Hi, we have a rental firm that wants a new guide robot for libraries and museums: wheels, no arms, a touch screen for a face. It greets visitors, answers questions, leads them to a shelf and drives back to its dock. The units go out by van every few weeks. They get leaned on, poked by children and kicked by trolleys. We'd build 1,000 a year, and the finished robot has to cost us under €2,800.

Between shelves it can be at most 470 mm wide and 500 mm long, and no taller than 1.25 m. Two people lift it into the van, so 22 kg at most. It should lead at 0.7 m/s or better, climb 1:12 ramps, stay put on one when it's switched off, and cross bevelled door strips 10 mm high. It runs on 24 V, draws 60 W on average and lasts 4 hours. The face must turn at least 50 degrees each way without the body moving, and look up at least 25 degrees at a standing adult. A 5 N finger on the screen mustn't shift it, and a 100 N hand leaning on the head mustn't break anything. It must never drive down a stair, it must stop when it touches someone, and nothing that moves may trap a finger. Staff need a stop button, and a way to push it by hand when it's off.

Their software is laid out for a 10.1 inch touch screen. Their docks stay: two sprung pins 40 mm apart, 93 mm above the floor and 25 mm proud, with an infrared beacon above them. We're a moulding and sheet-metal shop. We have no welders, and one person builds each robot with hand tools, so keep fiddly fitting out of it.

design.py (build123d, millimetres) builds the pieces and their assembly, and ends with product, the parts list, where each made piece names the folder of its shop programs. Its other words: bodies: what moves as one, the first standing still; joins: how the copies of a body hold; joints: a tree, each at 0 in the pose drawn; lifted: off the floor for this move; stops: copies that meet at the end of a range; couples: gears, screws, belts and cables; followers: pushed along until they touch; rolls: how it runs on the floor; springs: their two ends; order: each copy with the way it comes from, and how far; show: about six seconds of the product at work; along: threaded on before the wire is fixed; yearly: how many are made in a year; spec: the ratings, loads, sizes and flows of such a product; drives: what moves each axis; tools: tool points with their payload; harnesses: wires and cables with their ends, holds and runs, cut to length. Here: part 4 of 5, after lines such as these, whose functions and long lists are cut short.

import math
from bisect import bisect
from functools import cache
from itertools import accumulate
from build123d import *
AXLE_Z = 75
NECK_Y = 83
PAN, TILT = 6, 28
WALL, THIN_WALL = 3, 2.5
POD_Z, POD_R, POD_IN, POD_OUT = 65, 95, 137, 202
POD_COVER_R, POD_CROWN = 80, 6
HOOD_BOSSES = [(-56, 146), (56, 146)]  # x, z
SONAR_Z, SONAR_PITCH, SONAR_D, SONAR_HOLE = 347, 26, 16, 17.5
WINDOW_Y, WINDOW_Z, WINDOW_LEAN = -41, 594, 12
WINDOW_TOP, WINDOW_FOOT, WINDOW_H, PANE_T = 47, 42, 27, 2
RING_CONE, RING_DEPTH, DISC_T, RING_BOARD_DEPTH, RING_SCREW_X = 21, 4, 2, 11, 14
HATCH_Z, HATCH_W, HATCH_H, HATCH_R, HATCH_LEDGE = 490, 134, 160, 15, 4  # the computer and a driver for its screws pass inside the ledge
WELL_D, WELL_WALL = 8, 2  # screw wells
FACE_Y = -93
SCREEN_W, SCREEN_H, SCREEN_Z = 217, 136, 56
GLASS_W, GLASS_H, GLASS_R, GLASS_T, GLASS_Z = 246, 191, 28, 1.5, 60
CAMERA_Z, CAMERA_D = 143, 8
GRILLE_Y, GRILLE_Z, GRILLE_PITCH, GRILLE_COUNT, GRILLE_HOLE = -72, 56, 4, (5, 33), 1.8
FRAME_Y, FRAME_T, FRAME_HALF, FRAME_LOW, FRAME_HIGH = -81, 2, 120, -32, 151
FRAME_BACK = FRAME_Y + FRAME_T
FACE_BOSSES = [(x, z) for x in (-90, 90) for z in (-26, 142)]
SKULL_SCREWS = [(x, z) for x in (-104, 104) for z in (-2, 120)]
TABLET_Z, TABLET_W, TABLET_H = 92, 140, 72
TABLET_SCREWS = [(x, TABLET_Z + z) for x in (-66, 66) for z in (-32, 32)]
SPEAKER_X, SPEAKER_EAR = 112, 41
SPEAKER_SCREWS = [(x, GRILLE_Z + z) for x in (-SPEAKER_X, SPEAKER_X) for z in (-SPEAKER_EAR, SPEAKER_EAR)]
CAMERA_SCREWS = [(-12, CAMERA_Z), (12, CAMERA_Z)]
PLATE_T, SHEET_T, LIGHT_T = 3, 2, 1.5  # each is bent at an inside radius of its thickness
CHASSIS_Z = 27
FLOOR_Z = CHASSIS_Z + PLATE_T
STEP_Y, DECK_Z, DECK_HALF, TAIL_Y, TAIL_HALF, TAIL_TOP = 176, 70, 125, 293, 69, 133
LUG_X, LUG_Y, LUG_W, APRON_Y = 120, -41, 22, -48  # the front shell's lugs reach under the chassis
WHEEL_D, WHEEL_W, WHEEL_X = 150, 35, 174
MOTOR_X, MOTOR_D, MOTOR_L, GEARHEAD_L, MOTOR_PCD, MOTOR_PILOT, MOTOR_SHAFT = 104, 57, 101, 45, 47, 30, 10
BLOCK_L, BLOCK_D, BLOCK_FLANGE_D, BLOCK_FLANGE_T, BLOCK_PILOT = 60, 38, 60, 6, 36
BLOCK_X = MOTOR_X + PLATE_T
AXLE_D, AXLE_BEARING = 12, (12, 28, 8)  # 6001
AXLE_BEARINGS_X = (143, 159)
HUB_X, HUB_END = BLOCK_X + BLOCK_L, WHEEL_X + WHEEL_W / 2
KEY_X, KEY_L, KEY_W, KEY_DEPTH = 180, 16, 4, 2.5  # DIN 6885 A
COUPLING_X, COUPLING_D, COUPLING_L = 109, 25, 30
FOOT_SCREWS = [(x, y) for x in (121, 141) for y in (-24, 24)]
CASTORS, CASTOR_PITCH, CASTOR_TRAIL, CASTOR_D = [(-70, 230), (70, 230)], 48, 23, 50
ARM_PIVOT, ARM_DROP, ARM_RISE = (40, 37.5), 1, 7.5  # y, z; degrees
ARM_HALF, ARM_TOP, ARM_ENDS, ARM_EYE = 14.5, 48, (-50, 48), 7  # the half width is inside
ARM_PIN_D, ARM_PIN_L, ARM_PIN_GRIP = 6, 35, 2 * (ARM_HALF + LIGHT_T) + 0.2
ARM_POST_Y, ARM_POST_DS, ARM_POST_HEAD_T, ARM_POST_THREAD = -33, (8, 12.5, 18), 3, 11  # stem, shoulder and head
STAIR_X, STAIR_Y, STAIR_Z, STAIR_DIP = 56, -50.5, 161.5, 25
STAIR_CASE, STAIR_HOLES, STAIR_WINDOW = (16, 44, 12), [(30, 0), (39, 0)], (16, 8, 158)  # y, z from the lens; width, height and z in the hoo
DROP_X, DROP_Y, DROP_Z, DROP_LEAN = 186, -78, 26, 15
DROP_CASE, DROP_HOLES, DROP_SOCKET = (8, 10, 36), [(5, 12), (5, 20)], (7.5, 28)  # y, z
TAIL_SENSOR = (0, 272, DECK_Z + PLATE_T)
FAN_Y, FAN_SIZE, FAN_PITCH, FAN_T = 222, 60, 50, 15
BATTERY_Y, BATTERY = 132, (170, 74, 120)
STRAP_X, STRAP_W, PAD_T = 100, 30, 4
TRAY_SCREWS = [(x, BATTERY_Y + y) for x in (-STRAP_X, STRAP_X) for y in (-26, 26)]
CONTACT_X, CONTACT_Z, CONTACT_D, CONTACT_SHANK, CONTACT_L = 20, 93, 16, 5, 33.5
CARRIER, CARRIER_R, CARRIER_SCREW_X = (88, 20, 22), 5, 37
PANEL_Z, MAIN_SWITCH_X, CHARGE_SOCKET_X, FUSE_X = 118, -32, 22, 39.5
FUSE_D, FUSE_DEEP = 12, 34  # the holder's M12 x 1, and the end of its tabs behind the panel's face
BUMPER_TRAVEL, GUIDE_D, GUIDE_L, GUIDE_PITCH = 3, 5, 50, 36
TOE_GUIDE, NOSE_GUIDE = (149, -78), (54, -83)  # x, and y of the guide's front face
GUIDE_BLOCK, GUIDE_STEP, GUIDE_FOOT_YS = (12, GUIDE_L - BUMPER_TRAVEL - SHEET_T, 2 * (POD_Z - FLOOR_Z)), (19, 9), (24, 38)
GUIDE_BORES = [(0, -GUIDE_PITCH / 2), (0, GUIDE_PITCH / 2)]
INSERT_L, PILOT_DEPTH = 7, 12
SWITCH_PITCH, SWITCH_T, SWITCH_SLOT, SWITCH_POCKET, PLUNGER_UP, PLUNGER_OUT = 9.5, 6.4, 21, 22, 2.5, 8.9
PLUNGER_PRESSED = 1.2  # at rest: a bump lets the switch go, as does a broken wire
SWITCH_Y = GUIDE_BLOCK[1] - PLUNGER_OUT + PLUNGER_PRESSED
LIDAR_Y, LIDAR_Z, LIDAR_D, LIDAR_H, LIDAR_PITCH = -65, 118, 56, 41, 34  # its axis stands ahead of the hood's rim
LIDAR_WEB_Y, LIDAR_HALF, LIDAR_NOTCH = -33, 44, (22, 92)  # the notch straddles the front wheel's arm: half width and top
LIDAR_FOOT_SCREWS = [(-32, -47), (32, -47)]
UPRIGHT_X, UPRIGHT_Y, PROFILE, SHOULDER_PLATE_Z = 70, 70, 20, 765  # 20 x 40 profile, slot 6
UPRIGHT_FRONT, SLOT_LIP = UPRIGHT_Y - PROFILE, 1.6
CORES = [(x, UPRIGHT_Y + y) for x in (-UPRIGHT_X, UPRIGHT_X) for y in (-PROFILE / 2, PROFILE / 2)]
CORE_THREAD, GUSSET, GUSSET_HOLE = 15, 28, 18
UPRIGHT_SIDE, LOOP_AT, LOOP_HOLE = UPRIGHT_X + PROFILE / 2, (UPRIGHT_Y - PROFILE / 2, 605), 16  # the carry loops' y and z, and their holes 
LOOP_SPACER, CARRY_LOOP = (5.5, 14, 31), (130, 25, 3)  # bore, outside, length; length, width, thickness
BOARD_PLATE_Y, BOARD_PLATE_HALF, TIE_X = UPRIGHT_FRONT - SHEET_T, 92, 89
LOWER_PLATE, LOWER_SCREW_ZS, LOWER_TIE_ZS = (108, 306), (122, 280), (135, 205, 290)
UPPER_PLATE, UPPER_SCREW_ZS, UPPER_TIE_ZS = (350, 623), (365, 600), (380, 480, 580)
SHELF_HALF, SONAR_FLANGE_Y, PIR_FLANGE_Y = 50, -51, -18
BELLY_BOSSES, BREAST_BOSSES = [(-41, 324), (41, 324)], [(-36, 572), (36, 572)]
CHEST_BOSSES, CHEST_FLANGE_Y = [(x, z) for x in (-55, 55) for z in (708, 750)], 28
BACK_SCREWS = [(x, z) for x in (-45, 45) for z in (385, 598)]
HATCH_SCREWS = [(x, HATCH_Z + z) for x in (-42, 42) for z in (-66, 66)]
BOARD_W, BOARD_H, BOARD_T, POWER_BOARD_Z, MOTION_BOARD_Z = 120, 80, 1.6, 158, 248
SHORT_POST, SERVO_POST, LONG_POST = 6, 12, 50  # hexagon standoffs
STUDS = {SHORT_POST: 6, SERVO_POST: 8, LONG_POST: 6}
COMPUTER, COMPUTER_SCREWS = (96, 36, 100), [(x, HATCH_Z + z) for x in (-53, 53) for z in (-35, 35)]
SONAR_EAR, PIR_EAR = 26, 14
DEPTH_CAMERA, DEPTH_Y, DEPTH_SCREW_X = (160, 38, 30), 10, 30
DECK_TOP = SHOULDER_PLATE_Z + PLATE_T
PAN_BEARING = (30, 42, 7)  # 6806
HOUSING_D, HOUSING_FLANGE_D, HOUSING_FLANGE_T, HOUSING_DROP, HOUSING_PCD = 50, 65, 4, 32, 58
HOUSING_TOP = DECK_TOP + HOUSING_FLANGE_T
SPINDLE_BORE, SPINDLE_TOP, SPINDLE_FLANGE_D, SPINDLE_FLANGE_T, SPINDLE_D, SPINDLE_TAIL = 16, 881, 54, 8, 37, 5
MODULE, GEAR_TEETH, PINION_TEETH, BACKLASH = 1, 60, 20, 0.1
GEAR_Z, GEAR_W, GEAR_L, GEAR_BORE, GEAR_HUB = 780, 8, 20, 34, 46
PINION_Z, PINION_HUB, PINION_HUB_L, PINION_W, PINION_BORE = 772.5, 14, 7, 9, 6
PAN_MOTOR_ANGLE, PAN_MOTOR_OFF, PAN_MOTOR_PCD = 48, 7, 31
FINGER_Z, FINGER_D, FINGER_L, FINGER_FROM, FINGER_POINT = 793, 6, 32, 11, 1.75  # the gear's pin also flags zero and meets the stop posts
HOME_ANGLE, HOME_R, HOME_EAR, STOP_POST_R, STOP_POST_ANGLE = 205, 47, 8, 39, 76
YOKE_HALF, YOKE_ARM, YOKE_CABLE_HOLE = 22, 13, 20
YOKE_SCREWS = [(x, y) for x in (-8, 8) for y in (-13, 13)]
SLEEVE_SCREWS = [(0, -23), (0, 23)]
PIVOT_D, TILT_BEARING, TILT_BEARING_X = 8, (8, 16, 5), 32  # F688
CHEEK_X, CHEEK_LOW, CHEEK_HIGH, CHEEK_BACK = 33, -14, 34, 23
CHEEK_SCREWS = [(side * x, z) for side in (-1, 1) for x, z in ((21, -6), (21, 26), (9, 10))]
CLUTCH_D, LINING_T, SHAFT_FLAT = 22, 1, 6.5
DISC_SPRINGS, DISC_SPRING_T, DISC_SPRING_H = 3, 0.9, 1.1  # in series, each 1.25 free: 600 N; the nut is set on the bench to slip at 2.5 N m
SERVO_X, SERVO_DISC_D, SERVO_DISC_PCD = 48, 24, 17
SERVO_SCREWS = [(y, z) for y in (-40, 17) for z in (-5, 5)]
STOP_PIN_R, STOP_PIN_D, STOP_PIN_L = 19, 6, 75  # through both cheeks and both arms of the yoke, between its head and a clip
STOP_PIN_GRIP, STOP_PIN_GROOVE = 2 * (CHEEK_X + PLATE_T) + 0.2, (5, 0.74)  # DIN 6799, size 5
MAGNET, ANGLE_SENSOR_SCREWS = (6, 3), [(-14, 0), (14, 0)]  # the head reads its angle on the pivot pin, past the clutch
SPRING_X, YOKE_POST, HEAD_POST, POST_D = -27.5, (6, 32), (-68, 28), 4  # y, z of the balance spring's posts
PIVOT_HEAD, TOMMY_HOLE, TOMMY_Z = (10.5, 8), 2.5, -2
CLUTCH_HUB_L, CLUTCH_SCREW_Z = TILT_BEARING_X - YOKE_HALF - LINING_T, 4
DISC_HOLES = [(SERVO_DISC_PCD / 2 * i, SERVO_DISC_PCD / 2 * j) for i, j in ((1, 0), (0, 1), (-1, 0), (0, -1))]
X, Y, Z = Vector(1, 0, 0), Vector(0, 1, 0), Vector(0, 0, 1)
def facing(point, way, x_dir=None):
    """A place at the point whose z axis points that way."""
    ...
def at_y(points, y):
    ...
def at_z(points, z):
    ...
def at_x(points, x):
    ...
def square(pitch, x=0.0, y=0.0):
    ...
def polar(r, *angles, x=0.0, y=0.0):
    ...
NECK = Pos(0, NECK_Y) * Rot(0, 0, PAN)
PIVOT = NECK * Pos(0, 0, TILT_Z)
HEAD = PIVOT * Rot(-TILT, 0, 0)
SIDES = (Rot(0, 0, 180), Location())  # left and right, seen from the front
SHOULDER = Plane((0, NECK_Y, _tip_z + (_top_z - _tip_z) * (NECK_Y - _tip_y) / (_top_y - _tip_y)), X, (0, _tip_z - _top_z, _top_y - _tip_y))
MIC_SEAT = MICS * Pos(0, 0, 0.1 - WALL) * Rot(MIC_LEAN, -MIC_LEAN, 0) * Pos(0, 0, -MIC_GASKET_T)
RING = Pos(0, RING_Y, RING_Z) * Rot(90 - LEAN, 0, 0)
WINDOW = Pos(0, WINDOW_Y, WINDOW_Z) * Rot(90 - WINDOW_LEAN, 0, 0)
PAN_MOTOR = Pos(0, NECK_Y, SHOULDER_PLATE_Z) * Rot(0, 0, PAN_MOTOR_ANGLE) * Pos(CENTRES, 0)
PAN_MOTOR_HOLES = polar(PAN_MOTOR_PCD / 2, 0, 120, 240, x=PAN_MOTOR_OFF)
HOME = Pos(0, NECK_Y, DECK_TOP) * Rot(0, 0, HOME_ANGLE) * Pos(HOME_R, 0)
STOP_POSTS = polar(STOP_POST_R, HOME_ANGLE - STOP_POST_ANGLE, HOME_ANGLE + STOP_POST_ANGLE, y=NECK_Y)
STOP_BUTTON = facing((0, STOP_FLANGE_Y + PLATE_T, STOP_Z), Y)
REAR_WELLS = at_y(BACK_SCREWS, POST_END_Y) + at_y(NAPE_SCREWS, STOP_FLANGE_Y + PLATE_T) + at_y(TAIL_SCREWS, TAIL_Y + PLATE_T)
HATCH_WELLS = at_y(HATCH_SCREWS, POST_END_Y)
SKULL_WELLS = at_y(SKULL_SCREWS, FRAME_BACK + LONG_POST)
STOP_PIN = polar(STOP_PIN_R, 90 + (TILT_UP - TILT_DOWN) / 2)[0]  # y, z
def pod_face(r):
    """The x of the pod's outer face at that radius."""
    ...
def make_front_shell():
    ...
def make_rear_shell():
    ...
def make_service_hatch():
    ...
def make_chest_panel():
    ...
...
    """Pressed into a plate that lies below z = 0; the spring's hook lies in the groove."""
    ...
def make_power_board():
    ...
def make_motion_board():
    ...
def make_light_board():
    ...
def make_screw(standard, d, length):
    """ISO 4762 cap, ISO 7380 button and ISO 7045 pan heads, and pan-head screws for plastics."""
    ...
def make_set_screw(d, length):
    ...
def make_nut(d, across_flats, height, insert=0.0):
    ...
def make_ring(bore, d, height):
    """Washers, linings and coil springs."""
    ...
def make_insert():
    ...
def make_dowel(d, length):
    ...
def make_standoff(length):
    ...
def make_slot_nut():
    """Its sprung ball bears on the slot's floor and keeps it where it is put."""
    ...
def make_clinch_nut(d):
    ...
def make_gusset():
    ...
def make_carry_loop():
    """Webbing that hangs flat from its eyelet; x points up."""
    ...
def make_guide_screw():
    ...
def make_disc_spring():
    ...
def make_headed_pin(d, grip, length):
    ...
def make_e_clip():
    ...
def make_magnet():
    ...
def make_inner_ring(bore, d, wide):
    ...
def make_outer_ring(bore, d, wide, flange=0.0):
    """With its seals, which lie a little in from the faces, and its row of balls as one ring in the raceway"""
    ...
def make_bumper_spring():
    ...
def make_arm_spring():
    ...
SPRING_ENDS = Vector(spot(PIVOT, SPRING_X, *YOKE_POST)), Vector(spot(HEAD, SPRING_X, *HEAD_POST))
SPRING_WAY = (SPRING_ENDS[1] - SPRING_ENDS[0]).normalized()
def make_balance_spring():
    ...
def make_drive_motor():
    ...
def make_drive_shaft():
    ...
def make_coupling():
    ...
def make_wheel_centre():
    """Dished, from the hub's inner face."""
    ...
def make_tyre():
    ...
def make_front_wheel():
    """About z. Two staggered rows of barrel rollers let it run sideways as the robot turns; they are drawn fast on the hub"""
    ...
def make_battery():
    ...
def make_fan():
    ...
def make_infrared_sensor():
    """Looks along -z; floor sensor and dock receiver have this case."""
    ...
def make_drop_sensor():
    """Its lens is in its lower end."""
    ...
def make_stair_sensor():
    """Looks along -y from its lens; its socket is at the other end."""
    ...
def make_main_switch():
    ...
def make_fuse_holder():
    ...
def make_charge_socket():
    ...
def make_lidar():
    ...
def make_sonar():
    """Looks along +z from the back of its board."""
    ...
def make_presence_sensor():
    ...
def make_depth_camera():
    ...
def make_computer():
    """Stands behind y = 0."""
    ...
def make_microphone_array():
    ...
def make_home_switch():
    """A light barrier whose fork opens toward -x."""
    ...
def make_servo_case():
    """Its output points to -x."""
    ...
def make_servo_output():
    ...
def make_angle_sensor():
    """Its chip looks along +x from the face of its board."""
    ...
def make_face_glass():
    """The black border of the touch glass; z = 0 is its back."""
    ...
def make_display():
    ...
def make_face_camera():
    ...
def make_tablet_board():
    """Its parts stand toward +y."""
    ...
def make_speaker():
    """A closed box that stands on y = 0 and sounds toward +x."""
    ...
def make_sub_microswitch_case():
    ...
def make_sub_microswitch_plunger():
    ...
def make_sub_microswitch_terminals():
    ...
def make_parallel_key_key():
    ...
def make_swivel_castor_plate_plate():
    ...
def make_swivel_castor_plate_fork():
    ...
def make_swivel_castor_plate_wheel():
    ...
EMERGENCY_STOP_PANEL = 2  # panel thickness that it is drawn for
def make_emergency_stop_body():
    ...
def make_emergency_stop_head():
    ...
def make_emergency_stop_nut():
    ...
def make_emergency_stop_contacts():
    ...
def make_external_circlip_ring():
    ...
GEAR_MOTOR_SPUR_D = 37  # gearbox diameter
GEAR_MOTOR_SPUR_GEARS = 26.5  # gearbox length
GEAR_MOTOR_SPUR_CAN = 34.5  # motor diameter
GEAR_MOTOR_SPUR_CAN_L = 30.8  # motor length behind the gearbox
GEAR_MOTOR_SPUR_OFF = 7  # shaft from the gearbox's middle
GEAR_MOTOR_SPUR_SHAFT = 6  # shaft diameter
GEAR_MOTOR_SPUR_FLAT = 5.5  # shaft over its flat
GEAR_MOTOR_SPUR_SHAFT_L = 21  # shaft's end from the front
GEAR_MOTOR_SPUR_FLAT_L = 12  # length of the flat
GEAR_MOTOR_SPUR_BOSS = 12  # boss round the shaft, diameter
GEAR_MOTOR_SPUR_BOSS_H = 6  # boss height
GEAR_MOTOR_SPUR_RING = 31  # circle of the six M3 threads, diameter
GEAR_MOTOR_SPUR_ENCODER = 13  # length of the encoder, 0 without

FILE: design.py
def make_gear_motor_spur_motor():
    end = -GEAR_MOTOR_SPUR_GEARS - GEAR_MOTOR_SPUR_CAN_L
    top = Align.CENTER, Align.CENTER, Align.MAX
    with BuildPart() as motor:
        with Locations((0, -GEAR_MOTOR_SPUR_OFF, 0)):
            Cylinder(GEAR_MOTOR_SPUR_D / 2, 3, align=top)  # front plate
            Cylinder(GEAR_MOTOR_SPUR_D / 2 - 0.3, GEAR_MOTOR_SPUR_GEARS, align=top)
            with Locations((0, 0, 1 - GEAR_MOTOR_SPUR_GEARS)):
                Cylinder(GEAR_MOTOR_SPUR_D / 2, 1, align=top)
            with Locations((0, 0, -GEAR_MOTOR_SPUR_GEARS)):
                Cylinder(GEAR_MOTOR_SPUR_CAN / 2, GEAR_MOTOR_SPUR_CAN_L, align=top)
            with PolarLocations(GEAR_MOTOR_SPUR_RING / 2, 6, 30):
                Cylinder(1.5, 6, mode=Mode.SUBTRACT)
        fillet(motor.edges().filter_by(GeomType.CIRCLE).group_by(Axis.Z)[0], 2)
        Cylinder(GEAR_MOTOR_SPUR_BOSS / 2, GEAR_MOTOR_SPUR_BOSS_H, align=(Align.CENTER, Align.CENTER, Align.MIN))
        Cylinder(GEAR_MOTOR_SPUR_SHAFT / 2 + 0.03, 2 * GEAR_MOTOR_SPUR_BOSS_H, mode=Mode.SUBTRACT)
        with Locations((0, -GEAR_MOTOR_SPUR_OFF, end)):
            Cylinder(5, 2.5, align=top)  # rear bearing
        with Locations((-11, -GEAR_MOTOR_SPUR_OFF, end), (11, -GEAR_MOTOR_SPUR_OFF, end)):
            Box(0.5, 3, 6, align=top)  # terminals
        if GEAR_MOTOR_SPUR_ENCODER:
            with Locations((0, -GEAR_MOTOR_SPUR_OFF, end - 2.5)):
                Cylinder(GEAR_MOTOR_SPUR_CAN / 2 - 1, 1.6, align=top)  # its board, on the rear bearing and terminals
                Cylinder(7, GEAR_MOTOR_SPUR_ENCODER - 2.5, align=top)  # magnet on the motor's rear shaft
                with Locations((0, -11, 0)):
                    Box(15, 6, 7, align=top)  # plug for six wires
    return motor.part


def make_gear_motor_spur_shaft():
    with BuildPart() as shaft:
        with Locations((0, 0, -GEAR_MOTOR_SPUR_BOSS_H + 0.1)):
            Cylinder(GEAR_MOTOR_SPUR_SHAFT / 2, GEAR_MOTOR_SPUR_SHAFT_L + GEAR_MOTOR_SPUR_BOSS_H - 0.1, align=(Align.CENTER, Align.CENTER, Align.MIN))
        chamfer(shaft.edges().group_by(Axis.Z)[-1], 0.5)
        with Locations((0, GEAR_MOTOR_SPUR_FLAT - GEAR_MOTOR_SPUR_SHAFT / 2, GEAR_MOTOR_SPUR_SHAFT_L - GEAR_MOTOR_SPUR_FLAT_L)):
            Box(GEAR_MOTOR_SPUR_SHAFT, GEAR_MOTOR_SPUR_SHAFT, GEAR_MOTOR_SPUR_FLAT_L, align=(Align.CENTER, Align.MIN, Align.MIN), mode=Mode.SUBTRACT)
    return shaft.part


# ======== Where the repeated pieces sit. Each set: piece, body, places
def seats(points, way, frame=Location()):
    return [frame * facing(p, way) for p in points]


def on_axle(side, x):
    """A place on the wheel axle whose z points outward and whose x points up."""
    return side * facing((x, 0, AXLE_Z), X, Z)


def on_pivot(x, way):
    return PIVOT * facing((x, 0, 0), X * way, Z)


def on_neck(z):
    return NECK * Pos(0, 0, z)


def plate_screws(heights):
    return [p for z in heights for p in ears(0, z, UPRIGHT_X)]


BOARD_Y = BOARD_PLATE_Y - SHORT_POST
GUSSET_SEATS = plate_screws([FLOOR_Z + GUSSET_HOLE])
POST_SEATS = at_y(BOARD_SCREWS, BOARD_PLATE_Y) + at_y(ears(0, SONAR_Z, SONAR_EAR), SONAR_FLANGE_Y) + at_y(ears(0, WINDOW_Z, PIR_EAR), PIR_FLANGE_Y)
PAN_BEARINGS = [on_neck(HOUSING_TOP - PAN_BEARING[2]), on_neck(DECK_TOP - HOUSING_DROP)]
TILT_BEARINGS = [on_pivot(way * TILT_BEARING_X, way) for way in (-1, 1)]
PINION = PAN_MOTOR * Rot(0, 0, 180 / PINION_TEETH + (PAN_MOTOR_ANGLE - HOME_ANGLE - PAN) * GEAR_TEETH / PINION_TEETH % 18)
CLUTCH_IN = YOKE_HALF - 2 * PLATE_T - LINING_T
CARRIER_Y = TAIL_Y + PLATE_T
RING_TERMINAL_Y = CARRIER_Y - 4.8  # each dock wire's ring lies between two nuts
GUIDE_TOP = FLOOR_Z + GUIDE_BLOCK[2]
KEY_HOLES_UP = Rot(0, 0, 180)  # the couplings are tightened from above

SETS = {
    "uprights": ("Upright", "base", [Pos(x, y, FLOOR_Z) for x, y in ears(0, UPRIGHT_Y, UPRIGHT_X)]),
    "upright screws": ("Button screw M5x16", "base", seats(at_z(CORES, CHASSIS_Z), -Z)),
    "shoulder screws": ("Button screw M5x16", "base", seats(at_z(CORES, DECK_TOP), Z)),
    "gussets": ("Gusset", "base", [Pos(x, y, FLOOR_Z) for x, y in ears(0, UPRIGHT_FRONT, UPRIGHT_X)]),
    "gusset floor screws": ("Button screw M5x14", "base", seats(at_z(GUSSET_SCREWS, CHASSIS_Z), -Z)),
    "gusset nuts": ("Lock nut M5", "base", seats(at_z(GUSSET_SCREWS, FLOOR_Z + 3), Z)),
    "gusset screws": ("Button screw M5x8", "base", seats(at_y(GUSSET_SEATS, UPRIGHT_FRONT - 3), -Y)),
    "slot nuts": ("Slot nut", "base", [facing(p, -Y, Z) for p in at_y(GUSSET_SEATS + plate_screws(LOWER_SCREW_ZS + UPPER_SCREW_ZS), UPRIGHT_FRONT + SLOT_LIP)]),
    "shelf screws": ("Button screw M5x8", "base", seats(at_y(plate_screws(LOWER_SCREW_ZS + UPPER_SCREW_ZS), BOARD_PLATE_Y), -Y)),
    "castor screws": ("Button screw M6x14", "base", seats(at_z(CASTOR_SCREWS, DECK_Z - 2), -Z)),
    "castor nuts": ("Lock nut M6", "base", seats(at_z(CASTOR_SCREWS, DECK_Z + PLATE_T), Z)),
    "arm block screws": ("Tapping screw 3.5x13", "base", seats(at_z(BLOCK_SCREWS, CHASSIS_Z), -Z)),
    "arm pins": ("Arm pin", "arm", seats(at_x(ARM_PINS, -ARM_HALF - LIGHT_T), X)),
    "arm clips": ("Pin clip", "arm", seats(at_x(ARM_PINS, ARM_PIN_GRIP - ARM_HALF - LIGHT_T), X)),
    "arm post screw": ("Locking screw M5x12", "base", seats([(0, ARM_POST_Y, CHASSIS_Z)], -Z)),
    "tray screws": ("Pan screw M3x5", "base", seats(at_z(TRAY_SCREWS, FLOOR_Z + LIGHT_T), Z)),
    "strap screws": ("Pan screw M3x6", "base", seats(at_z(ears(0, BATTERY_Y, STRAP_X), FLOOR_Z + 2 * LIGHT_T), Z)),
    "lidar bracket screws": ("Locking screw M5x12", "base", seats(at_z(LIDAR_FOOT_SCREWS, CHASSIS_Z), -Z)),
    "lidar bracket nuts": ("Clinch nut M5", "base", seats(at_z(LIDAR_FOOT_SCREWS, FLOOR_Z + SHEET_T), Z)),
    "fan screws": ("Cap screw M3x20", "base", seats(at_z(square(FAN_PITCH, 0, FAN_Y), DECK_Z + PLATE_T + FAN_T), Z)),
    "drop sensors": ("Drop sensor", "base", [DROP_SENSOR * Pos(side * (DROP_X + DROP_CASE[0] / 2), 0) for side in (-1, 1)]),
    "stair sensors": ("Stair sensor", "base", [STAIR_SENSOR * Pos(side * STAIR_X, 0) for side in (-1, 1)]),
    "floor sensor": ("Floor sensor", "base", [Pos(*TAIL_SENSOR)]),
    "floor sensor screws": ("Pan screw M3x6", "base", seats(at_z(ears(0, 0), 2), Z, Pos(*TAIL_SENSOR))),
    "dock receiver screws": ("Pan screw M3x6", "base", seats(at_y(ears(0, PANEL_Z), TAIL_Y - 2), -Y)),
    "contacts": ("Charge contact", "base", seats(at_y(ears(0, CONTACT_Z, CONTACT_X), CARRIER_Y + CARRIER[2]), -Y)),
    "contact nuts": ("Nut M4", "base", seats(at_y(ears(0, CONTACT_Z, CONTACT_X), CARRIER_Y - 0.8), -Y)),
    "contact washers": ("Washer M4", "base", seats(at_y(ears(0, CONTACT_Z, CONTACT_X), CARRIER_Y), -Y)),
    "terminal washers": ("Washer M4", "base", seats(at_y(ears(0, CONTACT_Z, CONTACT_X), RING_TERMINAL_Y + 0.8), -Y)),
    "terminal nuts": ("Lock nut M4", "base", seats(at_y(ears(0, CONTACT_Z, CONTACT_X), RING_TERMINAL_Y - 0.8), -Y)),
    "carrier screws": ("Tapping screw 3.5x13", "base", seats(at_y(ears(0, CONTACT_Z, CARRIER_SCREW_X), TAIL_Y), -Y)),
    "lidar screws": ("Pan screw M3x6", "base", seats(at_z(square(LIDAR_PITCH, 0, LIDAR_Y), LIDAR_Z - SHEET_T), -Z)),
    "hood screws": ("Tapping screw 3.5x13", "base", seats(at_y(HOOD_BOSSES, LIDAR_WEB_Y + SHEET_T), Y)),
    "board posts": ("Standoff M3x6", "base", seats(POST_SEATS, -Y)),
    "board post nuts": ("Lock nut M3", "base", seats(POST_SEATS, Y, Pos(0, SHEET_T))),
    "board screws": ("Pan screw M3x5", "base", seats(POST_SEATS, -Y, Pos(0, -SHORT_POST - BOARD_T))),
    "computer screws": ("Cap screw M3x8", "base", seats(at_y(COMPUTER_SCREWS, UPRIGHT_FRONT + 2), Y)),
    "computer nuts": ("Clinch nut M3", "base", seats(at_y(COMPUTER_SCREWS, BOARD_PLATE_Y), -Y)),
    "depth camera screws": ("Pan screw M3x6", "base", seats(at_z(ears(0, DEPTH_Y, DEPTH_SCREW_X), UPPER_PLATE[1] - SHEET_T), -Z)),
    "back posts": ("Standoff M3x50", "base", seats(at_y(BACK_SCREWS + HATCH_SCREWS, UPRIGHT_FRONT), Y)),
    "upper shelf nuts": ("Lock nut M3", "base", seats(at_y(BACK_SCREWS + HATCH_SCREWS, BOARD_PLATE_Y), -Y)),
    "housing screws": ("Cap screw M3x8", "base", seats(at_z(HOUSING_HOLES, HOUSING_TOP), Z, Pos(0, NECK_Y))),
    "pan outer rings": ("Pan bearing outer ring", "base", PAN_BEARINGS),
    "pan inner rings": ("Pan bearing inner ring", "neck", PAN_BEARINGS),
    "pan motor screws": ("Pan screw M3x5", "base", seats(at_z(PAN_MOTOR_HOLES, PLATE_T), Z, PAN_MOTOR)),
    "home switch screws": ("Pan screw M3x6", "base", seats([(3, side * HOME_EAR, 2) for side in (-1, 1)], Z, HOME)),
    "stop posts": ("Stop post", "base", seats(at_z(STOP_POSTS, DECK_TOP), Z)),
    "stop post screws": ("Locking screw M5x12", "base", seats(at_z(STOP_POSTS, SHOULDER_PLATE_Z), -Z)),
    "light board screws": ("Tapping screw 2.2x6.5", "base", seats(at_z(ears(0, 0, RING_SCREW_X), -RING_BOARD_DEPTH - BOARD_T), -Z, RING)),
    "chest screws": ("Tapping screw 3.5x13", "base", seats(at_y(CHEST_BOSSES, CHEST_FLANGE_Y + PLATE_T), Y)),
    "lug screws": ("Button screw M4x8", "base", seats(at_z(ears(0, LUG_Y, LUG_X), CHASSIS_Z - WALL + 0.05), -Z)),
    "front screws": ("Tapping screw 3.5x13", "base", seats(at_y(BELLY_BOSSES, SONAR_FLANGE_Y + SHEET_T) + at_y(BREAST_BOSSES, PIR_FLANGE_Y + SHEET_T), Y)),
    "rear screws": ("Pan screw M3x6", "base", seats(REAR_WELLS, Y, Pos(0, WELL_WALL))),
    "hatch screws": ("Pan screw M3x6", "base", seats(HATCH_WELLS, Y, Pos(0, WELL_WALL))),
    "yoke arms": ("Yoke arm", "neck", [PIVOT * side for side in SIDES]),
    "yoke screws": ("Cap screw M3x8", "neck", seats(at_z(YOKE_SCREWS, SPINDLE_TOP + PLATE_T), Z, NECK)),
    "sleeve screws": ("Cap screw M3x8", "neck", seats(at_z(SLEEVE_SCREWS, SPINDLE_TOP + WELL_WALL), Z, NECK)),
    "yoke post": ("Spring post", "neck", seats(at_x([YOKE_POST], -YOKE_HALF), -X, PIVOT)),
    "head post": ("Spring post", "head", seats(at_x([HEAD_POST], -CHEEK_X), X, HEAD)),
    "tilt outer rings": ("Tilt bearing outer ring", "head", TILT_BEARINGS),
    "tilt inner rings": ("Tilt bearing inner ring", "neck", TILT_BEARINGS),
    "linings": ("Clutch lining", "neck", [on_pivot(YOKE_HALF, 1), on_pivot(YOKE_HALF - PLATE_T, -1)]),
    "clutch plate": ("Clutch plate", "neck", [on_pivot(CLUTCH_IN + PLATE_T, -1)]),
    "disc springs": ("Disc spring", "neck", [on_pivot(CLUTCH_IN - (k + k % 2) * DISC_SPRING_H, 1 if k % 2 else -1) for k in range(DISC_SPRINGS)]),
    "pivot nuts": ("Lock nut M8", "neck", [on_pivot(CLUTCH_IN - DISC_SPRINGS * DISC_SPRING_H, -1), on_pivot(PLATE_T - YOKE_HALF, 1)]),
    "servo disc screws": ("Pan screw M3x6", "neck", seats(at_z(DISC_HOLES, -3), Z, on_pivot(TILT_BEARING_X + TILT_BEARING[2], -1))),
    "servo posts": ("Standoff M3x12", "head", seats(at_x(SERVO_SCREWS, CHEEK_X + PLATE_T), X, HEAD)),
    "servo post nuts": ("Lock nut M3", "head", seats(at_x(SERVO_SCREWS, CHEEK_X), -X, HEAD)),
    "servo screws": ("Cap screw M3x8", "head", seats(at_x(SERVO_SCREWS, SERVO_X + 3), X, HEAD)),
    "angle sensor posts": ("Standoff M3x12", "head", seats(at_x(ANGLE_SENSOR_SCREWS, -CHEEK_X - PLATE_T), -X, HEAD)),
    "angle sensor nuts": ("Lock nut M3", "head", seats(at_x(ANGLE_SENSOR_SCREWS, -CHEEK_X), X, HEAD)),
    "angle sensor screws": ("Pan screw M3x6", "head", seats(at_x(ANGLE_SENSOR_SCREWS, -SERVO_X - BOARD_T), -X, HEAD)),
    "stop pin clip": ("Pin clip", "head", seats(at_x([STOP_PIN], STOP_PIN_GRIP - CHEEK_X - PLATE_T), X, HEAD)),
    "cheek screws": ("Pan screw M3x5", "head", seats(at_y(CHEEK_SCREWS, FRAME_Y), -Y, HEAD)),
    "tablet posts": ("Standoff M3x6", "head", seats(at_y(TABLET_SCREWS, FRAME_BACK), Y, HEAD)),
    "tablet screws": ("Pan screw M3x5", "head", seats(at_y(TABLET_SCREWS, FRAME_BACK + SHORT_POST + BOARD_T), Y, HEAD)),
    "speaker screws": ("Cap screw M3x8", "head", seats(at_y(SPEAKER_SCREWS, FRAME_BACK + 2), Y, HEAD)),
    "speaker nuts": ("Lock nut M3", "head", seats(at_y(SPEAKER_SCREWS, FRAME_Y), -Y, HEAD)),
    "speakers": ("Speaker", "head", [HEAD * Pos(0, FRAME_BACK, GRILLE_Z) * Rot(0, turn, 0) * Pos(SPEAKER_X, 0) for turn in (180, 0)]),
    "camera screws": ("Pan screw M2x4", "head", seats(at_y(CAMERA_SCREWS, FRAME_BACK + BOARD_T), Y, HEAD)),
    "skull posts": ("Standoff M3x50", "head", seats(at_y(SKULL_SCREWS, FRAME_BACK), Y, HEAD)),
    "tablet post nuts": ("Lock nut M3", "head", seats(at_y(TABLET_SCREWS, FRAME_Y), -Y, HEAD)),
    "skull post nuts": ("Lock nut M3", "head", seats(at_y(SKULL_SCREWS, FRAME_Y), -Y, HEAD)),
    "face screws": ("Tapping screw 2.9x9.5", "head", seats(at_y(FACE_BOSSES, FRAME_BACK), Y, HEAD)),
    "skull screws": ("Pan screw M3x6", "head", seats(SKULL_WELLS, Y, HEAD * Pos(0, WELL_WALL))),
}
HANDS = (("left", -1, 1), ("right", 1, 2))  # name, sign of x, number of the copy
for hand, sign, number in HANDS:
    side, castor, wheel = SIDES[number - 1], Pos(*CASTORS[number - 1], DECK_Z) * Rot(0, 0, -90), f"{hand} wheel"
    SETS |= {f"{hand} {name}": entry for name, entry in {
        "bracket": ("Drive bracket", "base", [side]),
        "motor": ("Drive motor", "base", [on_axle(side, MOTOR_X)]),
        "shaft": ("Drive motor shaft", wheel, [on_axle(side, MOTOR_X)]),
        "coupling": ("Coupling", wheel, [on_axle(side, COUPLING_X) * KEY_HOLES_UP]),
        "block": ("Bearing block", "base", [on_axle(side, BLOCK_X) * KEY_HOLES_UP]),
        "outer rings": ("Axle bearing outer ring", "base", [on_axle(side, x) for x in AXLE_BEARINGS_X]),
        "inner rings": ("Axle bearing inner ring", wheel, [on_axle(side, x) for x in AXLE_BEARINGS_X]),
        "spacer": ("Bearing spacer", wheel, [on_axle(side, AXLE_BEARINGS_X[0] + AXLE_BEARING[2])]),
        "axle": ("Axle", wheel, [on_axle(side, AXLE_BEARINGS_X[0])]),
        "key": ("Key", wheel, [on_axle(side, KEY_X) * facing((AXLE_D / 2 - KEY_DEPTH, 0, 0), X, Z)]),
        "centre": ("Wheel centre", wheel, [on_axle(side, HUB_X)]),
        "tyre": ("Tyre", wheel, [on_axle(side, WHEEL_X)]),
        "washer": ("Axle washer", wheel, [on_axle(side, HUB_END)]),
        "axle screw": ("Locking screw M5x12", wheel, [on_axle(side, HUB_END + 1.2)]),
        "motor screws": ("Cap screw M4x16", "base", seats(at_z(MOTOR_HOLES, BLOCK_FLANGE_T), Z, on_axle(side, BLOCK_X))),
        "foot screws": ("Button screw M5x14", "base", seats(at_z(FOOT_SCREWS, CHASSIS_Z), -Z, side)),
        "foot nuts": ("Lock nut M5", "base", seats(at_z(FOOT_SCREWS, FLOOR_Z + PLATE_T), Z, side)),
        "castor plate": ("Castor plate", "base", [castor]),
        "castor fork": ("Castor fork", f"{hand} fork", [castor]),
        "castor wheel": ("Castor wheel", f"{hand} castor", [castor]),
        "cover": ("Pod cover", "base", [facing((sign * pod_face(POD_COVER_R), 0, POD_Z), X * sign, Y * sign)]),
        "drop sensor screws": ("Pan screw M3x12", "base", seats(at_x(DROP_HOLES, sign * (DROP_X + DROP_CASE[0])), X * sign, DROP_SENSOR)),
        "stair sensor screws": ("Pan screw M3x6", "base", seats(at_x(STAIR_HOLES, sign * (STAIR_EAR_X + SHEET_T)), X * sign, STAIR_SENSOR)),
        "toe stop": ("Toe stop", "base", [Pos(sign * TOE_GUIDE[0], TOE_GUIDE[1], GUIDE_TOP + PLATE_T / 2) * Rot(0, 90 - 90 * sign, 0)]),
        "loop nut": ("Slot nut", "base", [facing((sign * (UPRIGHT_SIDE - SLOT_LIP), *LOOP_AT), X * sign, Z)]),
        "loop spacer": ("Loop spacer", "base", seats([(sign * UPRIGHT_SIDE, *LOOP_AT)], X * sign)),
        "carry loop": ("Carry loop", "base", [facing((sign * (UPRIGHT_SIDE + LOOP_SPACER[2]), *LOOP_AT), X * sign, Z)]),
        "loop screw": ("Button screw M5x40", "base", seats([(sign * (UPRIGHT_SIDE + LOOP_SPACER[2] + CARRY_LOOP[2]), *LOOP_AT)], X * sign)),
        "toe stop screws": ("Tapping screw 3.5x13", "base", seats([(sign * TOE_GUIDE[0], TOE_GUIDE[1] + y, GUIDE_TOP + PLATE_T) for y in GUIDE_FOOT_YS], Z)),
    }.items()}

# Each guide: its name, the bumper that it carries and its place
GUIDES = [(hand, f"{hand} bumper", Pos(sign * TOE_GUIDE[0], TOE_GUIDE[1], POD_Z) * Rot(0, 90 - 90 * sign, 0)) for hand, sign, _ in HANDS]
GUIDES += [(f"{hand} nose", "nose", Pos(sign * NOSE_GUIDE[0], NOSE_GUIDE[1], POD_Z) * Rot(0, 90 + 90 * sign, 0)) for hand, sign, _ in HANDS]
BUMPERS = ("left bumper", "right bumper", "nose")
for guide, bumper, place in GUIDES:
    rods = seats(at_y(GUIDE_BORES, -BUMPER_TRAVEL), Y, place)
    switch = place * facing((SWITCH_T - GUIDE_BLOCK[0] / 2, SWITCH_Y, 0), -X, Z)
    SETS |= {f"{guide} {name}": entry for name, entry in {
        "guide": ("Bumper guide", "base", [place]),
        "inserts": ("Insert M4", bumper, rods),
        "guide screws": ("Guide screw", bumper, rods),
        "striker": ("Bumper striker", bumper, seats([(0, GUIDE_BLOCK[1], 0)], Y, place)),
        "spring": ("Bumper spring", "base", seats([(0, -BUMPER_TRAVEL, 0)], Y, place)),
        "switch": ("Bumper switch", "base", [switch]),
        "terminals": ("Bumper switch terminals", "base", [switch]),
        "plunger": ("Bumper switch plunger", f"{guide} plunger", [switch * Pos(0, -PLUNGER_PRESSED)]),
        "switch screws": ("Tapping screw 2.2x12", "base", seats(at_z(ears(0, 0, SWITCH_PITCH / 2), SWITCH_T), Z, switch)),
        "guide foot screws": ("Tapping screw 3.5x13", "base", seats([(place.position.X, place.position.Y + y, CHASSIS_Z) for y in GUIDE_FOOT_YS], -Z)),
    }.items()}

SCREW_KINDS = {"Button": "ISO7380", "Cap": "ISO4762", "Pan": "ISO7045", "Tapping": "TAPPING"}


def each(piece, solid=None):
    """All copies of a piece. A screw is made to the size in its name."""
    if solid is None:
        kind, _, size = piece.split()
        solid = make_screw(SCREW_KINDS[kind], *map(float, size.lstrip("M").split("x")))
    return [place * solid for name, _, places in SETS.values() if name == piece for place in places]


def copies(*wanted):
    """The names of the copies in these sets."""
    names, count = [], {}
    for key, (piece, _, places) in SETS.items():
        first, count[piece] = count.get(piece, 0), count.get(piece, 0) + len(places)
        names += [f"{piece}-{first + k + 1}" for k in range(len(places)) if key in wanted]
    return names


if __name__ == "__main__":
    SCREEN = HEAD * facing((0, FACE_Y + GLASS_T, SCREEN_Z), -Y)
    assembly = Compound(children=[
        Location() * make_chassis(),  # Chassis-1
        Location() * make_front_shell(),  # Front shell-1
        Location() * make_rear_shell(),  # Rear shell-1
        Location() * make_service_hatch(),  # Service hatch-1
        Location() * make_chest_panel(),  # Chest panel-1
        Location() * make_camera_window(),  # Camera window-1
        WINDOW * Pos(0, 0, -PANE_T) * make_sensor_window(),  # Sensor window-1
        RING * make_light_ring(),  # Light ring-1
        RING * make_centre_disc(),  # Centre disc-1
        RING * Pos(0, 0, -RING_BOARD_DEPTH - BOARD_T) * make_light_board(),  # Light board-1
        MIC_SEAT * make_microphone_gasket(),  # Microphone gasket-1
        MIC_SEAT * make_microphone_array(),  # Microphone array-1
        Pos(SHOULDER.origin) * make_collar(),  # Collar-1
        Location() * make_nose(),  # Nose-1
        Location() * make_lidar_hood(),  # Lidar hood-1
        Location() * make_left_bumper(),  # Left bumper-1
        Location() * make_right_bumper(),  # Right bumper-1
        *each("Pod cover", make_pod_cover()),  # Pod cover
        *each("Bumper guide", make_bumper_guide()),  # Bumper guide
        *each("Bumper striker", make_bumper_striker()),  # Bumper striker
        *each("Toe stop", make_toe_stop()),  # Toe stop
        *each("Insert M4", make_insert()),  # Insert M4
        *each("Guide screw", make_guide_screw()),  # Guide screw
        *each("Bumper spring", make_bumper_spring()),  # Bumper spring
        *each("Bumper switch", make_sub_microswitch_case()),  # Bumper switch
        *each("Bumper switch terminals", make_sub_microswitch_terminals()),  # Bumper switch terminals
        *each("Bumper switch plunger", make_sub_microswitch_plunger()),  # Bumper switch plunger
        *each("Drive bracket", make_drive_bracket()),  # Drive bracket
        *each("Drive motor", make_drive_motor()),  # Drive motor
        *each("Drive motor shaft", make_drive_shaft()),  # Drive motor shaft
        *each("Coupling", make_coupling()),  # Coupling
        *each("Bearing block", make_bearing_block()),  # Bearing block
        *each("Axle bearing outer ring", make_outer_ring(*AXLE_BEARING)),  # Axle bearing outer ring
        *each("Axle bearing inner ring", make_inner_ring(*AXLE_BEARING)),  # Axle bearing inner ring
        *each("Bearing spacer", make_bearing_spacer()),  # Bearing spacer
        *each("Axle", make_axle()),  # Axle
        *each("Key", make_parallel_key_key()),  # Key
        *each("Wheel centre", make_wheel_centre()),  # Wheel centre
        *each("Tyre", make_tyre()),  # Tyre
        *each("Axle washer", make_ring(5.3, 20, 1.2)),  # Axle washer
        *each("Castor plate", make_swivel_castor_plate_plate()),  # Castor plate
        *each("Castor fork", make_swivel_castor_plate_fork()),  # Castor fork
        *each("Castor wheel", make_swivel_castor_plate_wheel()),  # Castor wheel
        Pos(0, ARM_PIVOT[0], FLOOR_Z) * make_arm_block(),  # Arm block-1
        Location() * make_wheel_arm(),  # Wheel arm-1
        *each("Arm pin", make_headed_pin(ARM_PIN_D, ARM_PIN_GRIP, ARM_PIN_L)),  # Arm pin
        facing((0, *ARM_PINS[1]), X, Z) * make_front_wheel(),  # Front wheel-1
        Pos(0, ARM_POST_Y, FLOOR_Z) * make_arm_post(),  # Arm post-1
        Pos(0, ARM_POST_Y, ARM_TOP) * make_arm_spring(),  # Arm spring-1
        *each("Stair sensor", make_stair_sensor()),  # Stair sensor
        *each("Drop sensor", make_drop_sensor()),  # Drop sensor
        *each("Floor sensor", make_infrared_sensor()),  # Floor sensor
        facing((0, TAIL_Y, PANEL_Z), -Y) * make_infrared_sensor(),  # Dock receiver-1
        facing((MAIN_SWITCH_X, CARRIER_Y, PANEL_Z), Y) * make_main_switch(),  # Main switch-1
        facing((CHARGE_SOCKET_X, CARRIER_Y, PANEL_Z), Y) * make_charge_socket(),  # Charge socket-1
        facing((FUSE_X, CARRIER_Y, PANEL_Z), Y) * make_fuse_holder(),  # Fuse holder-1
        facing((FUSE_X, TAIL_Y, PANEL_Z), -Y) * make_nut(FUSE_D, 15, 3),  # Fuse holder nut-1
        facing((0, CARRIER_Y, CONTACT_Z), Y) * make_contact_carrier(),  # Contact carrier-1
        *each("Charge contact", make_charge_contact()),  # Charge contact
        Pos(0, FAN_Y, DECK_Z + PLATE_T) * make_fan(),  # Fan-1
        Pos(0, BATTERY_Y, FLOOR_Z) * make_battery_tray(),  # Battery tray-1
        Pos(0, BATTERY_Y, FLOOR_Z + LIGHT_T) * make_battery(),  # Battery-1
        Pos(0, BATTERY_Y, FLOOR_Z + LIGHT_T + BATTERY[2] - 1) * make_battery_pad(),  # Battery pad-1
        Pos(0, BATTERY_Y, FLOOR_Z + LIGHT_T) * make_battery_strap(),  # Battery strap-1
        Location() * make_lidar_bracket(),  # Lidar bracket-1

        Pos(0, LIDAR_Y, LIDAR_Z) * make_lidar(),  # Lidar-1
        *each("Upright", make_upright()),  # Upright
        *each("Gusset", make_gusset()),  # Gusset
        *each("Slot nut", make_slot_nut()),  # Slot nut
        *each("Loop spacer", make_loop_spacer()),  # Loop spacer
        *each("Carry loop", make_carry_loop()),  # Carry loop
        Location() * make_lower_shelf(),  # Lower shelf-1
        Location() * make_upper_shelf(),  # Upper shelf-1
        facing((0, BOARD_Y, POWER_BOARD_Z), -Y) * make_power_board(),  # Power board-1
        facing((0, BOARD_Y, MOTION_BOARD_Z), -Y) * make_motion_board(),  # Motion board-1
        facing((0, SONAR_FLANGE_Y - SHORT_POST, SONAR_Z), -Y) * make_sonar(),  # Ultrasonic sensor-1
        facing((0, PIR_FLANGE_Y - SHORT_POST, WINDOW_Z), -Y) * make_presence_sensor(),  # Presence sensor-1
        Pos(0, DEPTH_Y, UPPER_PLATE[1]) * make_depth_camera(),  # Depth camera-1
        Pos(0, UPRIGHT_FRONT, HATCH_Z) * make_computer(),  # Computer-1
        Location() * make_shoulder_plate(),  # Shoulder plate-1
        STOP_BUTTON * make_emergency_stop_body(),  # Stop button body-1
        STOP_BUTTON * make_emergency_stop_head(),  # Stop button head-1
        STOP_BUTTON * make_emergency_stop_contacts(),  # Stop button contacts-1
        STOP_BUTTON * Pos(0, 0, EMERGENCY_STOP_PANEL - PLATE_T) * make_emergency_stop_nut(),  # Stop button nut-1
        Pos(0, NECK_Y, DECK_TOP) * make_pan_housing(),  # Pan housing-1
        *each("Pan bearing outer ring", make_outer_ring(*PAN_BEARING)),  # Pan bearing outer ring
        *each("Pan bearing inner ring", make_inner_ring(*PAN_BEARING)),  # Pan bearing inner ring
        on_neck(HOUSING_TOP) * make_spindle(),  # Spindle-1
        on_neck(DECK_TOP - HOUSING_DROP - 1.55) * make_external_circlip_ring(),  # Circlip-1
        on_neck(GEAR_Z) * Rot(0, 0, HOME_ANGLE) * make_pan_gear(),  # Pan gear-1
        on_neck(FINGER_Z) * Rot(0, 0, HOME_ANGLE) * facing((FINGER_FROM, 0, 0), X) * make_dowel(FINGER_D, FINGER_L),  # Gear pin-1
        PAN_MOTOR * Rot(0, 0, 90) * make_gear_motor_spur_motor(),  # Pan motor-1
        PINION * Rot(0, 0, -90) * make_gear_motor_spur_shaft(),  # Pan motor shaft-1
        PINION * Pos(0, 0, PINION_Z - SHOULDER_PLATE_Z) * make_pan_pinion(),  # Pan pinion-1
        PINION * facing((PINION_BORE / 2 + 3.5, 0, PINION_Z - SHOULDER_PLATE_Z + PINION_HUB_L / 2), X) * make_set_screw(3, 4),  # Set screw-1
        *each("Stop post", make_stop_post()),  # Stop post
        HOME * make_home_switch(),  # Home switch-1
        *each("Yoke arm", make_yoke_arm()),  # Yoke arm
        PIVOT * make_neck_sleeve(),  # Neck sleeve-1
        on_pivot(-TILT_BEARING_X - TILT_BEARING[2], 1) * make_pivot_pin(),  # Pivot pin-1
        on_pivot(-YOKE_HALF, -1) * make_pivot_spacer(),  # Pivot spacer-1
        on_pivot(TILT_BEARING_X + TILT_BEARING[2], -1) * make_clutch_shaft(),  # Clutch shaft-1
        on_pivot(YOKE_HALF + LINING_T, 1) * make_clutch_hub(),  # Clutch hub-1
        on_pivot(YOKE_HALF + LINING_T, 1) * facing((SHAFT_FLAT - PIVOT_D / 2 + 8, 0, CLUTCH_SCREW_Z), X) * make_set_screw(4, 8),  # Clutch set screw-1
        *each("Clutch plate", make_clutch_plate()),  # Clutch plate
        *each("Clutch lining", make_ring(8.3, CLUTCH_D, LINING_T)),  # Clutch lining
        *each("Disc spring", make_disc_spring()),  # Disc spring
        on_pivot(-TILT_BEARING_X - TILT_BEARING[2] - PIVOT_HEAD[1], 1) * make_magnet(),  # Tilt magnet-1
        HEAD * Pos(-SERVO_X, 0) * make_angle_sensor(),  # Tilt angle sensor-1
        *each("Tilt bearing outer ring", make_outer_ring(*TILT_BEARING, 1)),  # Tilt bearing outer ring
        *each("Tilt bearing inner ring", make_inner_ring(*TILT_BEARING)),  # Tilt bearing inner ring
        *each("Spring post", make_spring_post()),  # Spring post
        Plane(SPRING_ENDS[0] + SPRING_WAY * 3, z_dir=SPRING_WAY).location * make_balance_spring(),  # Balance spring-1
        HEAD * facing((-CHEEK_X - PLATE_T, *STOP_PIN), X) * make_headed_pin(STOP_PIN_D, STOP_PIN_GRIP, STOP_PIN_L),  # Tilt stop pin-1
        *each("Pin clip", make_e_clip()),  # Pin clip
        HEAD * Pos(SERVO_X, 0) * make_servo_case(),  # Tilt servo case-1
        on_pivot(SERVO_X - 5, -1) * make_servo_output(),  # Tilt servo output-1
        HEAD * make_left_cheek(),  # Left cheek-1
        HEAD * make_right_cheek(),  # Right cheek-1
        HEAD * make_head_frame(),  # Head frame-1
        HEAD * Pos(0, FRAME_BACK + SHORT_POST, TABLET_Z) * make_tablet_board(),  # Tablet board-1
        *each("Speaker", make_speaker()),  # Speaker
        HEAD * facing((0, FRAME_BACK, CAMERA_Z), -Y) * make_face_camera(),  # Face camera-1
        HEAD * facing((0, FRAME_Y, TABLET_Z), -Y) * make_display_pad(),  # Display pad-1
        SCREEN * make_face_glass(),  # Face glass-1
        SCREEN * make_display(),  # Display-1
        HEAD * make_face_shell(),  # Face shell-1
        HEAD * make_skull_shell(),  # Skull shell-1
        *each("Standoff M3x6", make_standoff(SHORT_POST)),  # Standoff M3x6
        *each("Standoff M3x12", make_standoff(SERVO_POST)),  # Standoff M3x12
        *each("Standoff M3x50", make_standoff(LONG_POST)),  # Standoff M3x50
        *each("Lock nut M8", make_nut(8, 13, 6.8, 2.4)),  # Lock nut M8
        *each("Lock nut M6", make_nut(6, 10, 5.2, 1.8)),  # Lock nut M6
        *each("Lock nut M5", make_nut(5, 8, 4.7, 1.5)),  # Lock nut M5
        *each("Lock nut M4", make_nut(4, 7, 3.2, 1.8)),  # Lock nut M4
        *each("Lock nut M3", make_nut(3, 5.5, 2.4, 1.6)),  # Lock nut M3
        *each("Nut M4", make_nut(4, 7, 3.2)),  # Nut M4
        *each("Clinch nut M5", make_clinch_nut(5)),  # Clinch nut M5
        *each("Clinch nut M3", make_clinch_nut(3)),  # Clinch nut M3
        *each("Washer M4", make_ring(4.3, 9, 0.8)),  # Washer M4
        *each("Locking screw M5x12", make_screw("ISO7380", 5, 12)),  # Locking screw M5x12
        *each("Button screw M4x8"),  # Button screw M4x8
        *each("Button screw M5x8"),  # Button screw M5x8
        *each("Button screw M5x14"),  # Button screw M5x14
        *each("Button screw M5x16"),  # Button screw M5x16
        *each("Button screw M5x40"),  # Button screw M5x40
        *each("Button screw M6x14"),  # Button screw M6x14
        *each("Cap screw M3x8"),  # Cap screw M3x8
        *each("Cap screw M4x16"),  # Cap screw M4x16
        *each("Cap screw M3x20"),  # Cap screw M3x20
        *each("Pan screw M2x4"),  # Pan screw M2x4
        *each("Pan screw M3x5"),  # Pan screw M3x5
        *each("Pan screw M3x6"),  # Pan screw M3x6
        *each("Pan screw M3x12"),  # Pan screw M3x12
        *each("Tapping screw 2.2x6.5"),  # Tapping screw 2.2x6.5
        *each("Tapping screw 2.2x12"),  # Tapping screw 2.2x12
        *each("Tapping screw 2.9x9.5"),  # Tapping screw 2.9x9.5
        *each("Tapping screw 3.5x13"),  # Tapping screw 3.5x13
    ])


# ======== Pieces
def thread(d, start, end, male=False, pitch=None):
    return {"male": male, "d": d, "pitch": pitch or {3: 0.5, 4: 0.7, 5: 0.8, 8: 1.25}[d], "from": start, "to": end}


def tapped(points, d, depth):
    return [thread(d, (x, y, 0), (x, y, depth)) for x, y in points]


def unit(name, material, finish, grams, *threads, **more):
    return {"bought": name, "material": material, "finish": finish, "grams": grams, **({"threads": list(threads)} if threads else {}), **more}


WHITE, BLACK = "#f1f1ee plastic", "black plastic"
MADE = [
    ("ABS", WHITE, "Front shell, Rear shell, Service hatch, Chest panel, Centre disc, Collar, Left bumper, Right bumper, Pod cover, Neck sleeve, Face shell, Skull shell"),
    ("PC-ABS", BLACK, "Nose, Lidar hood"),
    ("acrylic", BLACK, "Camera window, Sensor window"),
    ("PC", "#cfeeff plastic", "Light ring"),
    ("mild steel S235", "zinc steel", "Chassis, Drive bracket, Yoke arm, Toe stop"),
    ("galvanised steel DX51D", "zinc steel", "Battery tray, Battery strap, Wheel arm"),
    ("stainless steel 304", "stainless steel", "Clutch plate"),
    ("stainless steel 303", "stainless steel", "Axle, Bearing spacer, Pivot pin, Pivot spacer, Clutch shaft, Clutch hub, Spring post, Stop post"),
    ("aluminium 5052-H32", "aluminium", "Lidar bracket, Lower shelf, Upper shelf, Shoulder plate, Left cheek, Right cheek, Head frame"),
    ("aluminium 6061-T6", "aluminium", "Bearing block, Pan housing, Spindle, Arm post, Loop spacer"),
    ("aluminium 6063-T6", "aluminium", "Upright"),
    ("acetal (POM)", BLACK, "Arm block, Bumper guide, Contact carrier"),
    ("acetal (POM)", "white plastic", "Pan gear"),
    ("brass C360", "brass", "Pan pinion"),
    ("brass C360", "nickel", "Charge contact"),
    ("spring steel", "steel", "Bumper spring, Balance spring, Arm spring"),
    ("foam", "black foam", "Battery pad, Display pad, Microphone gasket"),
    ("FR4", "green plastic", "Power board, Motion board, Light board"),
    ("aluminium 5052-H32", "aluminium", "Bumper striker"),
]
PIECES = {name: {"folder": name.lower().replace(" ", "_"), "material": material, "finish": finish} for material, finish, names in MADE for name in names.split(", ")}
PIECES |= {piece: {"bought": f"{SCREW_KINDS[piece.split()[0]]} {piece.split()[2]}"} for piece, _, _ in SETS.values() if piece.split()[0] in SCREW_KINDS and " screw " in piece}
PIECES |= {f"Standoff M3x{n}": unit(f"male-female hexagon standoff M3 x {n} + {STUDS[n]}, 5.5 across flats, brass", "brass", "brass", round(0.22 * n, 1),
                                    thread(3, (0, 0, -0.75), (0, 0, -STUDS[n]), True), thread(3, (0, 0, n), (0, 0, n - min(n - 1.5, 6)))) for n in STUDS}
for name, sold_as, grams in (("Axle", "ball bearing 6001-2RS C3, 12 x 28 x 8", (15, 6)), ("Pan", "ball bearing 6806-2RS C3, 30 x 42 x 7", (15, 10)), ("Tilt", "flanged ball bearing F688-2Z, 8 x 16 x 5", (3, 1))):
    PIECES |= {f"{name} bearing {ring} ring": unit(sold_as, "bearing steel", "steel", g) for ring, g in zip(("outer", "inner"), grams)}
DRIVE_MOTOR = "brushless planetary gear motor 57 mm, 24 V 60 W, 25:1, 120 rpm, 3.6 N m, with four-quadrant driver, encoder and spring-applied brake 0.05 N m, 24 V 2.5 W"
WHEEL = "drive wheel 150 x 35, polyurethane on nylon, bore 12 with keyway"
CASTOR = "swivel castor, top plate 60 x 60, 50 x 20 rubber, 40 kg"
GEAR_MOTOR = "gear motor 37 mm, 12 V, 35 rpm, 0.7 N m, encoder"
SERVO = "bus servo 12 V, metal gears 250:1, absolute encoder, 2 N m rated, 6 N m stall"
MICROSWITCH = "subminiature microswitch 20 x 10 x 6.4, 5 A 250 V, solder"
EMERGENCY_STOP = "emergency stop button 16 mm, 30 mm head, twist release, 2 NC"
FUSE_HOLDER = "panel fuse holder M12 x 1 with slotted cap, tabs 4.8, and ceramic fuse 5 x 20, T 10 A"
TOUCH_SCREEN = "10.1 inch 1920 x 1200 touch display with bonded cover glass, 3 W"
PIECES |= {
    "Drive motor": unit(DRIVE_MOTOR, "steel", "dark grey paint", 1500, *tapped(MOTOR_HOLES, 4, -9)),
    "Drive motor shaft": unit(DRIVE_MOTOR, "steel", "steel", 18),
    "Coupling": unit("clamp coupling 25 x 30, bores 10 and 10, 8 N m", "aluminium", "aluminium", 34),
    "Wheel centre": unit(WHEEL, "PA6", "light grey plastic", 150),
    "Tyre": unit(WHEEL, "polyurethane", "dark grey rubber", 175),
    "Key": unit("parallel key DIN6885 A 4 x 4 x 16, steel C45", "steel C45", "steel", 2),
    "Axle washer": unit("large or penny washer M5, 20 x 1.2, zinc steel", "steel", "zinc steel", 2.7),
    "Castor plate": unit(CASTOR, "zinc steel", "zinc steel", 86),
    "Castor fork": unit(CASTOR, "zinc steel", "zinc steel", 93),
    "Castor wheel": unit(CASTOR, "rubber", "grey", 33),
    "Front wheel": unit("omni wheel 50 x 28, two rows of rubber rollers, ball bearings, bore 6, 20 kg", "PA6", "dark grey rubber", 45),
    "Arm pin": unit(f"headed pin {ARM_PIN_D} h11 x {ARM_PIN_L} with a groove for a DIN 6799 clip, steel", "steel", "zinc steel", 9),
    "Guide screw": unit(f"shoulder screw {GUIDE_D} x {GUIDE_L}, M4", "alloy steel 12.9", "blackened steel", 10, thread(4, (0, 0, 0), (0, 0, -6), True)),
    "Insert M4": unit(f"knurled heat-set insert M4 x {INSERT_L}, 5.5 over the knurl, for a 5.0 hole", "brass", "brass", 0.4, thread(4, (0, 0, 0), (0, 0, -INSERT_L))),
    "Bumper switch": unit(MICROSWITCH, "PBT", BLACK, 1.3),
    "Bumper switch terminals": unit(MICROSWITCH, "brass", "silver-plated", 0.3),
    "Bumper switch plunger": unit(MICROSWITCH, "PBT", "red plastic", 0.02),
    "Floor sensor": unit("infrared floor-drop sensor 5 V 0.05 W, with JST PH socket", "ABS", BLACK, 4),
    "Drop sensor": unit("miniature infrared laser distance sensor, 10 to 300 mm, 5 ms, 5 V 0.1 W, with JST ZH socket", "ABS", BLACK, 4),
    "Stair sensor": unit("time-of-flight line sensor, 8 zones over 45 degrees, 1 m, 60 Hz, taught switching output, 5 V 0.3 W, with JST GH socket", "ABS", BLACK, 9,
                         *(thread(3, (-STAIR_CASE[0] / 2, *p), (STAIR_CASE[0] / 2, *p)) for p in STAIR_HOLES)),
    "Dock receiver": unit("infrared dock beacon receiver 5 V 0.01 W, with JST PH socket", "ABS", BLACK, 4),
    "Main switch": unit("rectangular rocker switch 21 x 15, cut-out 19.2 x 13, on-off-on, 6 A", "PA6", BLACK, 5),
    "Charge socket": {"bought": "JACK 5.5x2.1"},
    "Fuse holder": unit(FUSE_HOLDER, "PBT", BLACK, 6, thread(FUSE_D, (0, 0, -0.5), (0, 0, -10), True, 1)),
    "Fuse holder nut": unit(FUSE_HOLDER, "PBT", BLACK, 0.4, thread(FUSE_D, (0, 0, 0), (0, 0, 3), False, 1)),
    "Fan": unit("axial fan 60 x 60 x 15, 12 V 1.6 W, 28 m3/h", "PBT", BLACK, 41),
    "Battery": unit("LiFePO4 battery pack 24 V 12 Ah 300 Wh, with protection circuit, balancer and thermistor", "lithium cells in PVC", "#2b62b8 plastic", 2500),
    "Lidar": unit("scanning lidar, 10 m, USB, 5 V 2 W", "PC", BLACK, 190, *tapped(square(LIDAR_PITCH), 3, 6)),
    "Gusset": unit("corner bracket 28 x 28 x 20 for profile 20", "aluminium", "aluminium", 14),
    "Slot nut": unit("T-slot nut with spring ball for profile 20, slot 6, M5, steel", "mild steel", "zinc steel", 3, thread(5, (0, 0, 1.3), (0, 0, -4.1))),
    "Carry loop": unit("webbing carry loop 25 x 130 with eyelet 5.5, polyester, 100 kg", "polyester", BLACK, 12),
    "Ultrasonic sensor": unit("ultrasonic ranging module 40 kHz, 5 V 0.1 W", "FR4", BLACK, 10),
    "Presence sensor": unit("passive infrared sensor module with lens, 5 V 0.01 W", "FR4", "#26262b plastic", 4),
    "Depth camera": unit("structured-light depth and colour camera, 4 m, USB, 5 V 2.4 W", "ABS", "#34343a plastic", 280, *tapped(ears(0, 0, DEPTH_SCREW_X), 3, 6)),
    "Computer": unit("fanless navigation computer with finned case, 128 GB, 12 V 12 W", "aluminium", "dark grey paint", 480),
    "Microphone array": unit("five-microphone array module, USB, 5 V 0.5 W", "FR4", "green plastic", 9),
    "Stop button body": unit(EMERGENCY_STOP, "PA6", BLACK, 5, thread(16, (0, 0, -0.5), (0, 0, -9.5), True, 1)),
    "Stop button head": unit(EMERGENCY_STOP, "PA6", "red plastic", 6),
    "Stop button nut": unit(EMERGENCY_STOP, "PA6", "grey plastic", 1.5, thread(16, (0, 0, -5.9), (0, 0, -2), False, 1)),
    "Stop button contacts": unit(EMERGENCY_STOP, "PA6", "grey plastic", 5),
    "Circlip": unit("shaft circlip DIN 471 30 x 1.5, groove 28.6 x 1.6", "spring steel", "blackened steel", 3.3, flexible=True),
    "Gear pin": unit(f"hardened dowel pin ISO 8734 {FINGER_D} m6 x {FINGER_L}", "bearing steel", "steel", 8),
    "Tilt stop pin": unit(f"headed pin {STOP_PIN_D} h11 x {STOP_PIN_L} with a groove for a DIN 6799 clip, steel", "steel", "zinc steel", 18),
    "Pin clip": unit("E-clip DIN 6799 5, 11 x 0.7", "spring steel", "blackened steel", 0.3, flexible=True),
    "Tilt magnet": unit("neodymium disc magnet 6 x 3, magnetised across its diameter", "NdFeB", "nickel", 0.6),
    "Tilt angle sensor": unit("absolute magnetic angle sensor module, 12 bit, I2C, 3.3 V 0.03 W, with JST PH socket", "FR4", "green plastic", 3),
    "Pan motor": unit(GEAR_MOTOR, "steel", "zinc steel", 175, *tapped(polar(PAN_MOTOR_PCD / 2, *range(30, 360, 60), y=-PAN_MOTOR_OFF), 3, -3)),
    "Pan motor shaft": unit(GEAR_MOTOR, "steel", "steel", 7),
    "Set screw": {"bought": "ISO4026 M3x4"},  # both set screws go in with medium thread locker
    "Clutch set screw": {"bought": "ISO4026 M4x8"},
    "Home switch": unit("forked light barrier on a foot, 5 V 0.1 W, with JST PH socket", "PBT", BLACK, 4),
    "Clutch lining": unit("friction washer 22 x 8.3 x 1", "phenolic laminate", "#6b4a2e plastic", 0.6),
    "Disc spring": unit("disc spring DIN 2093 A, 16 x 8.2 x 0.9, 1010 N", "spring steel 51CrV4", "blackened steel", 1.05, flexible=True),
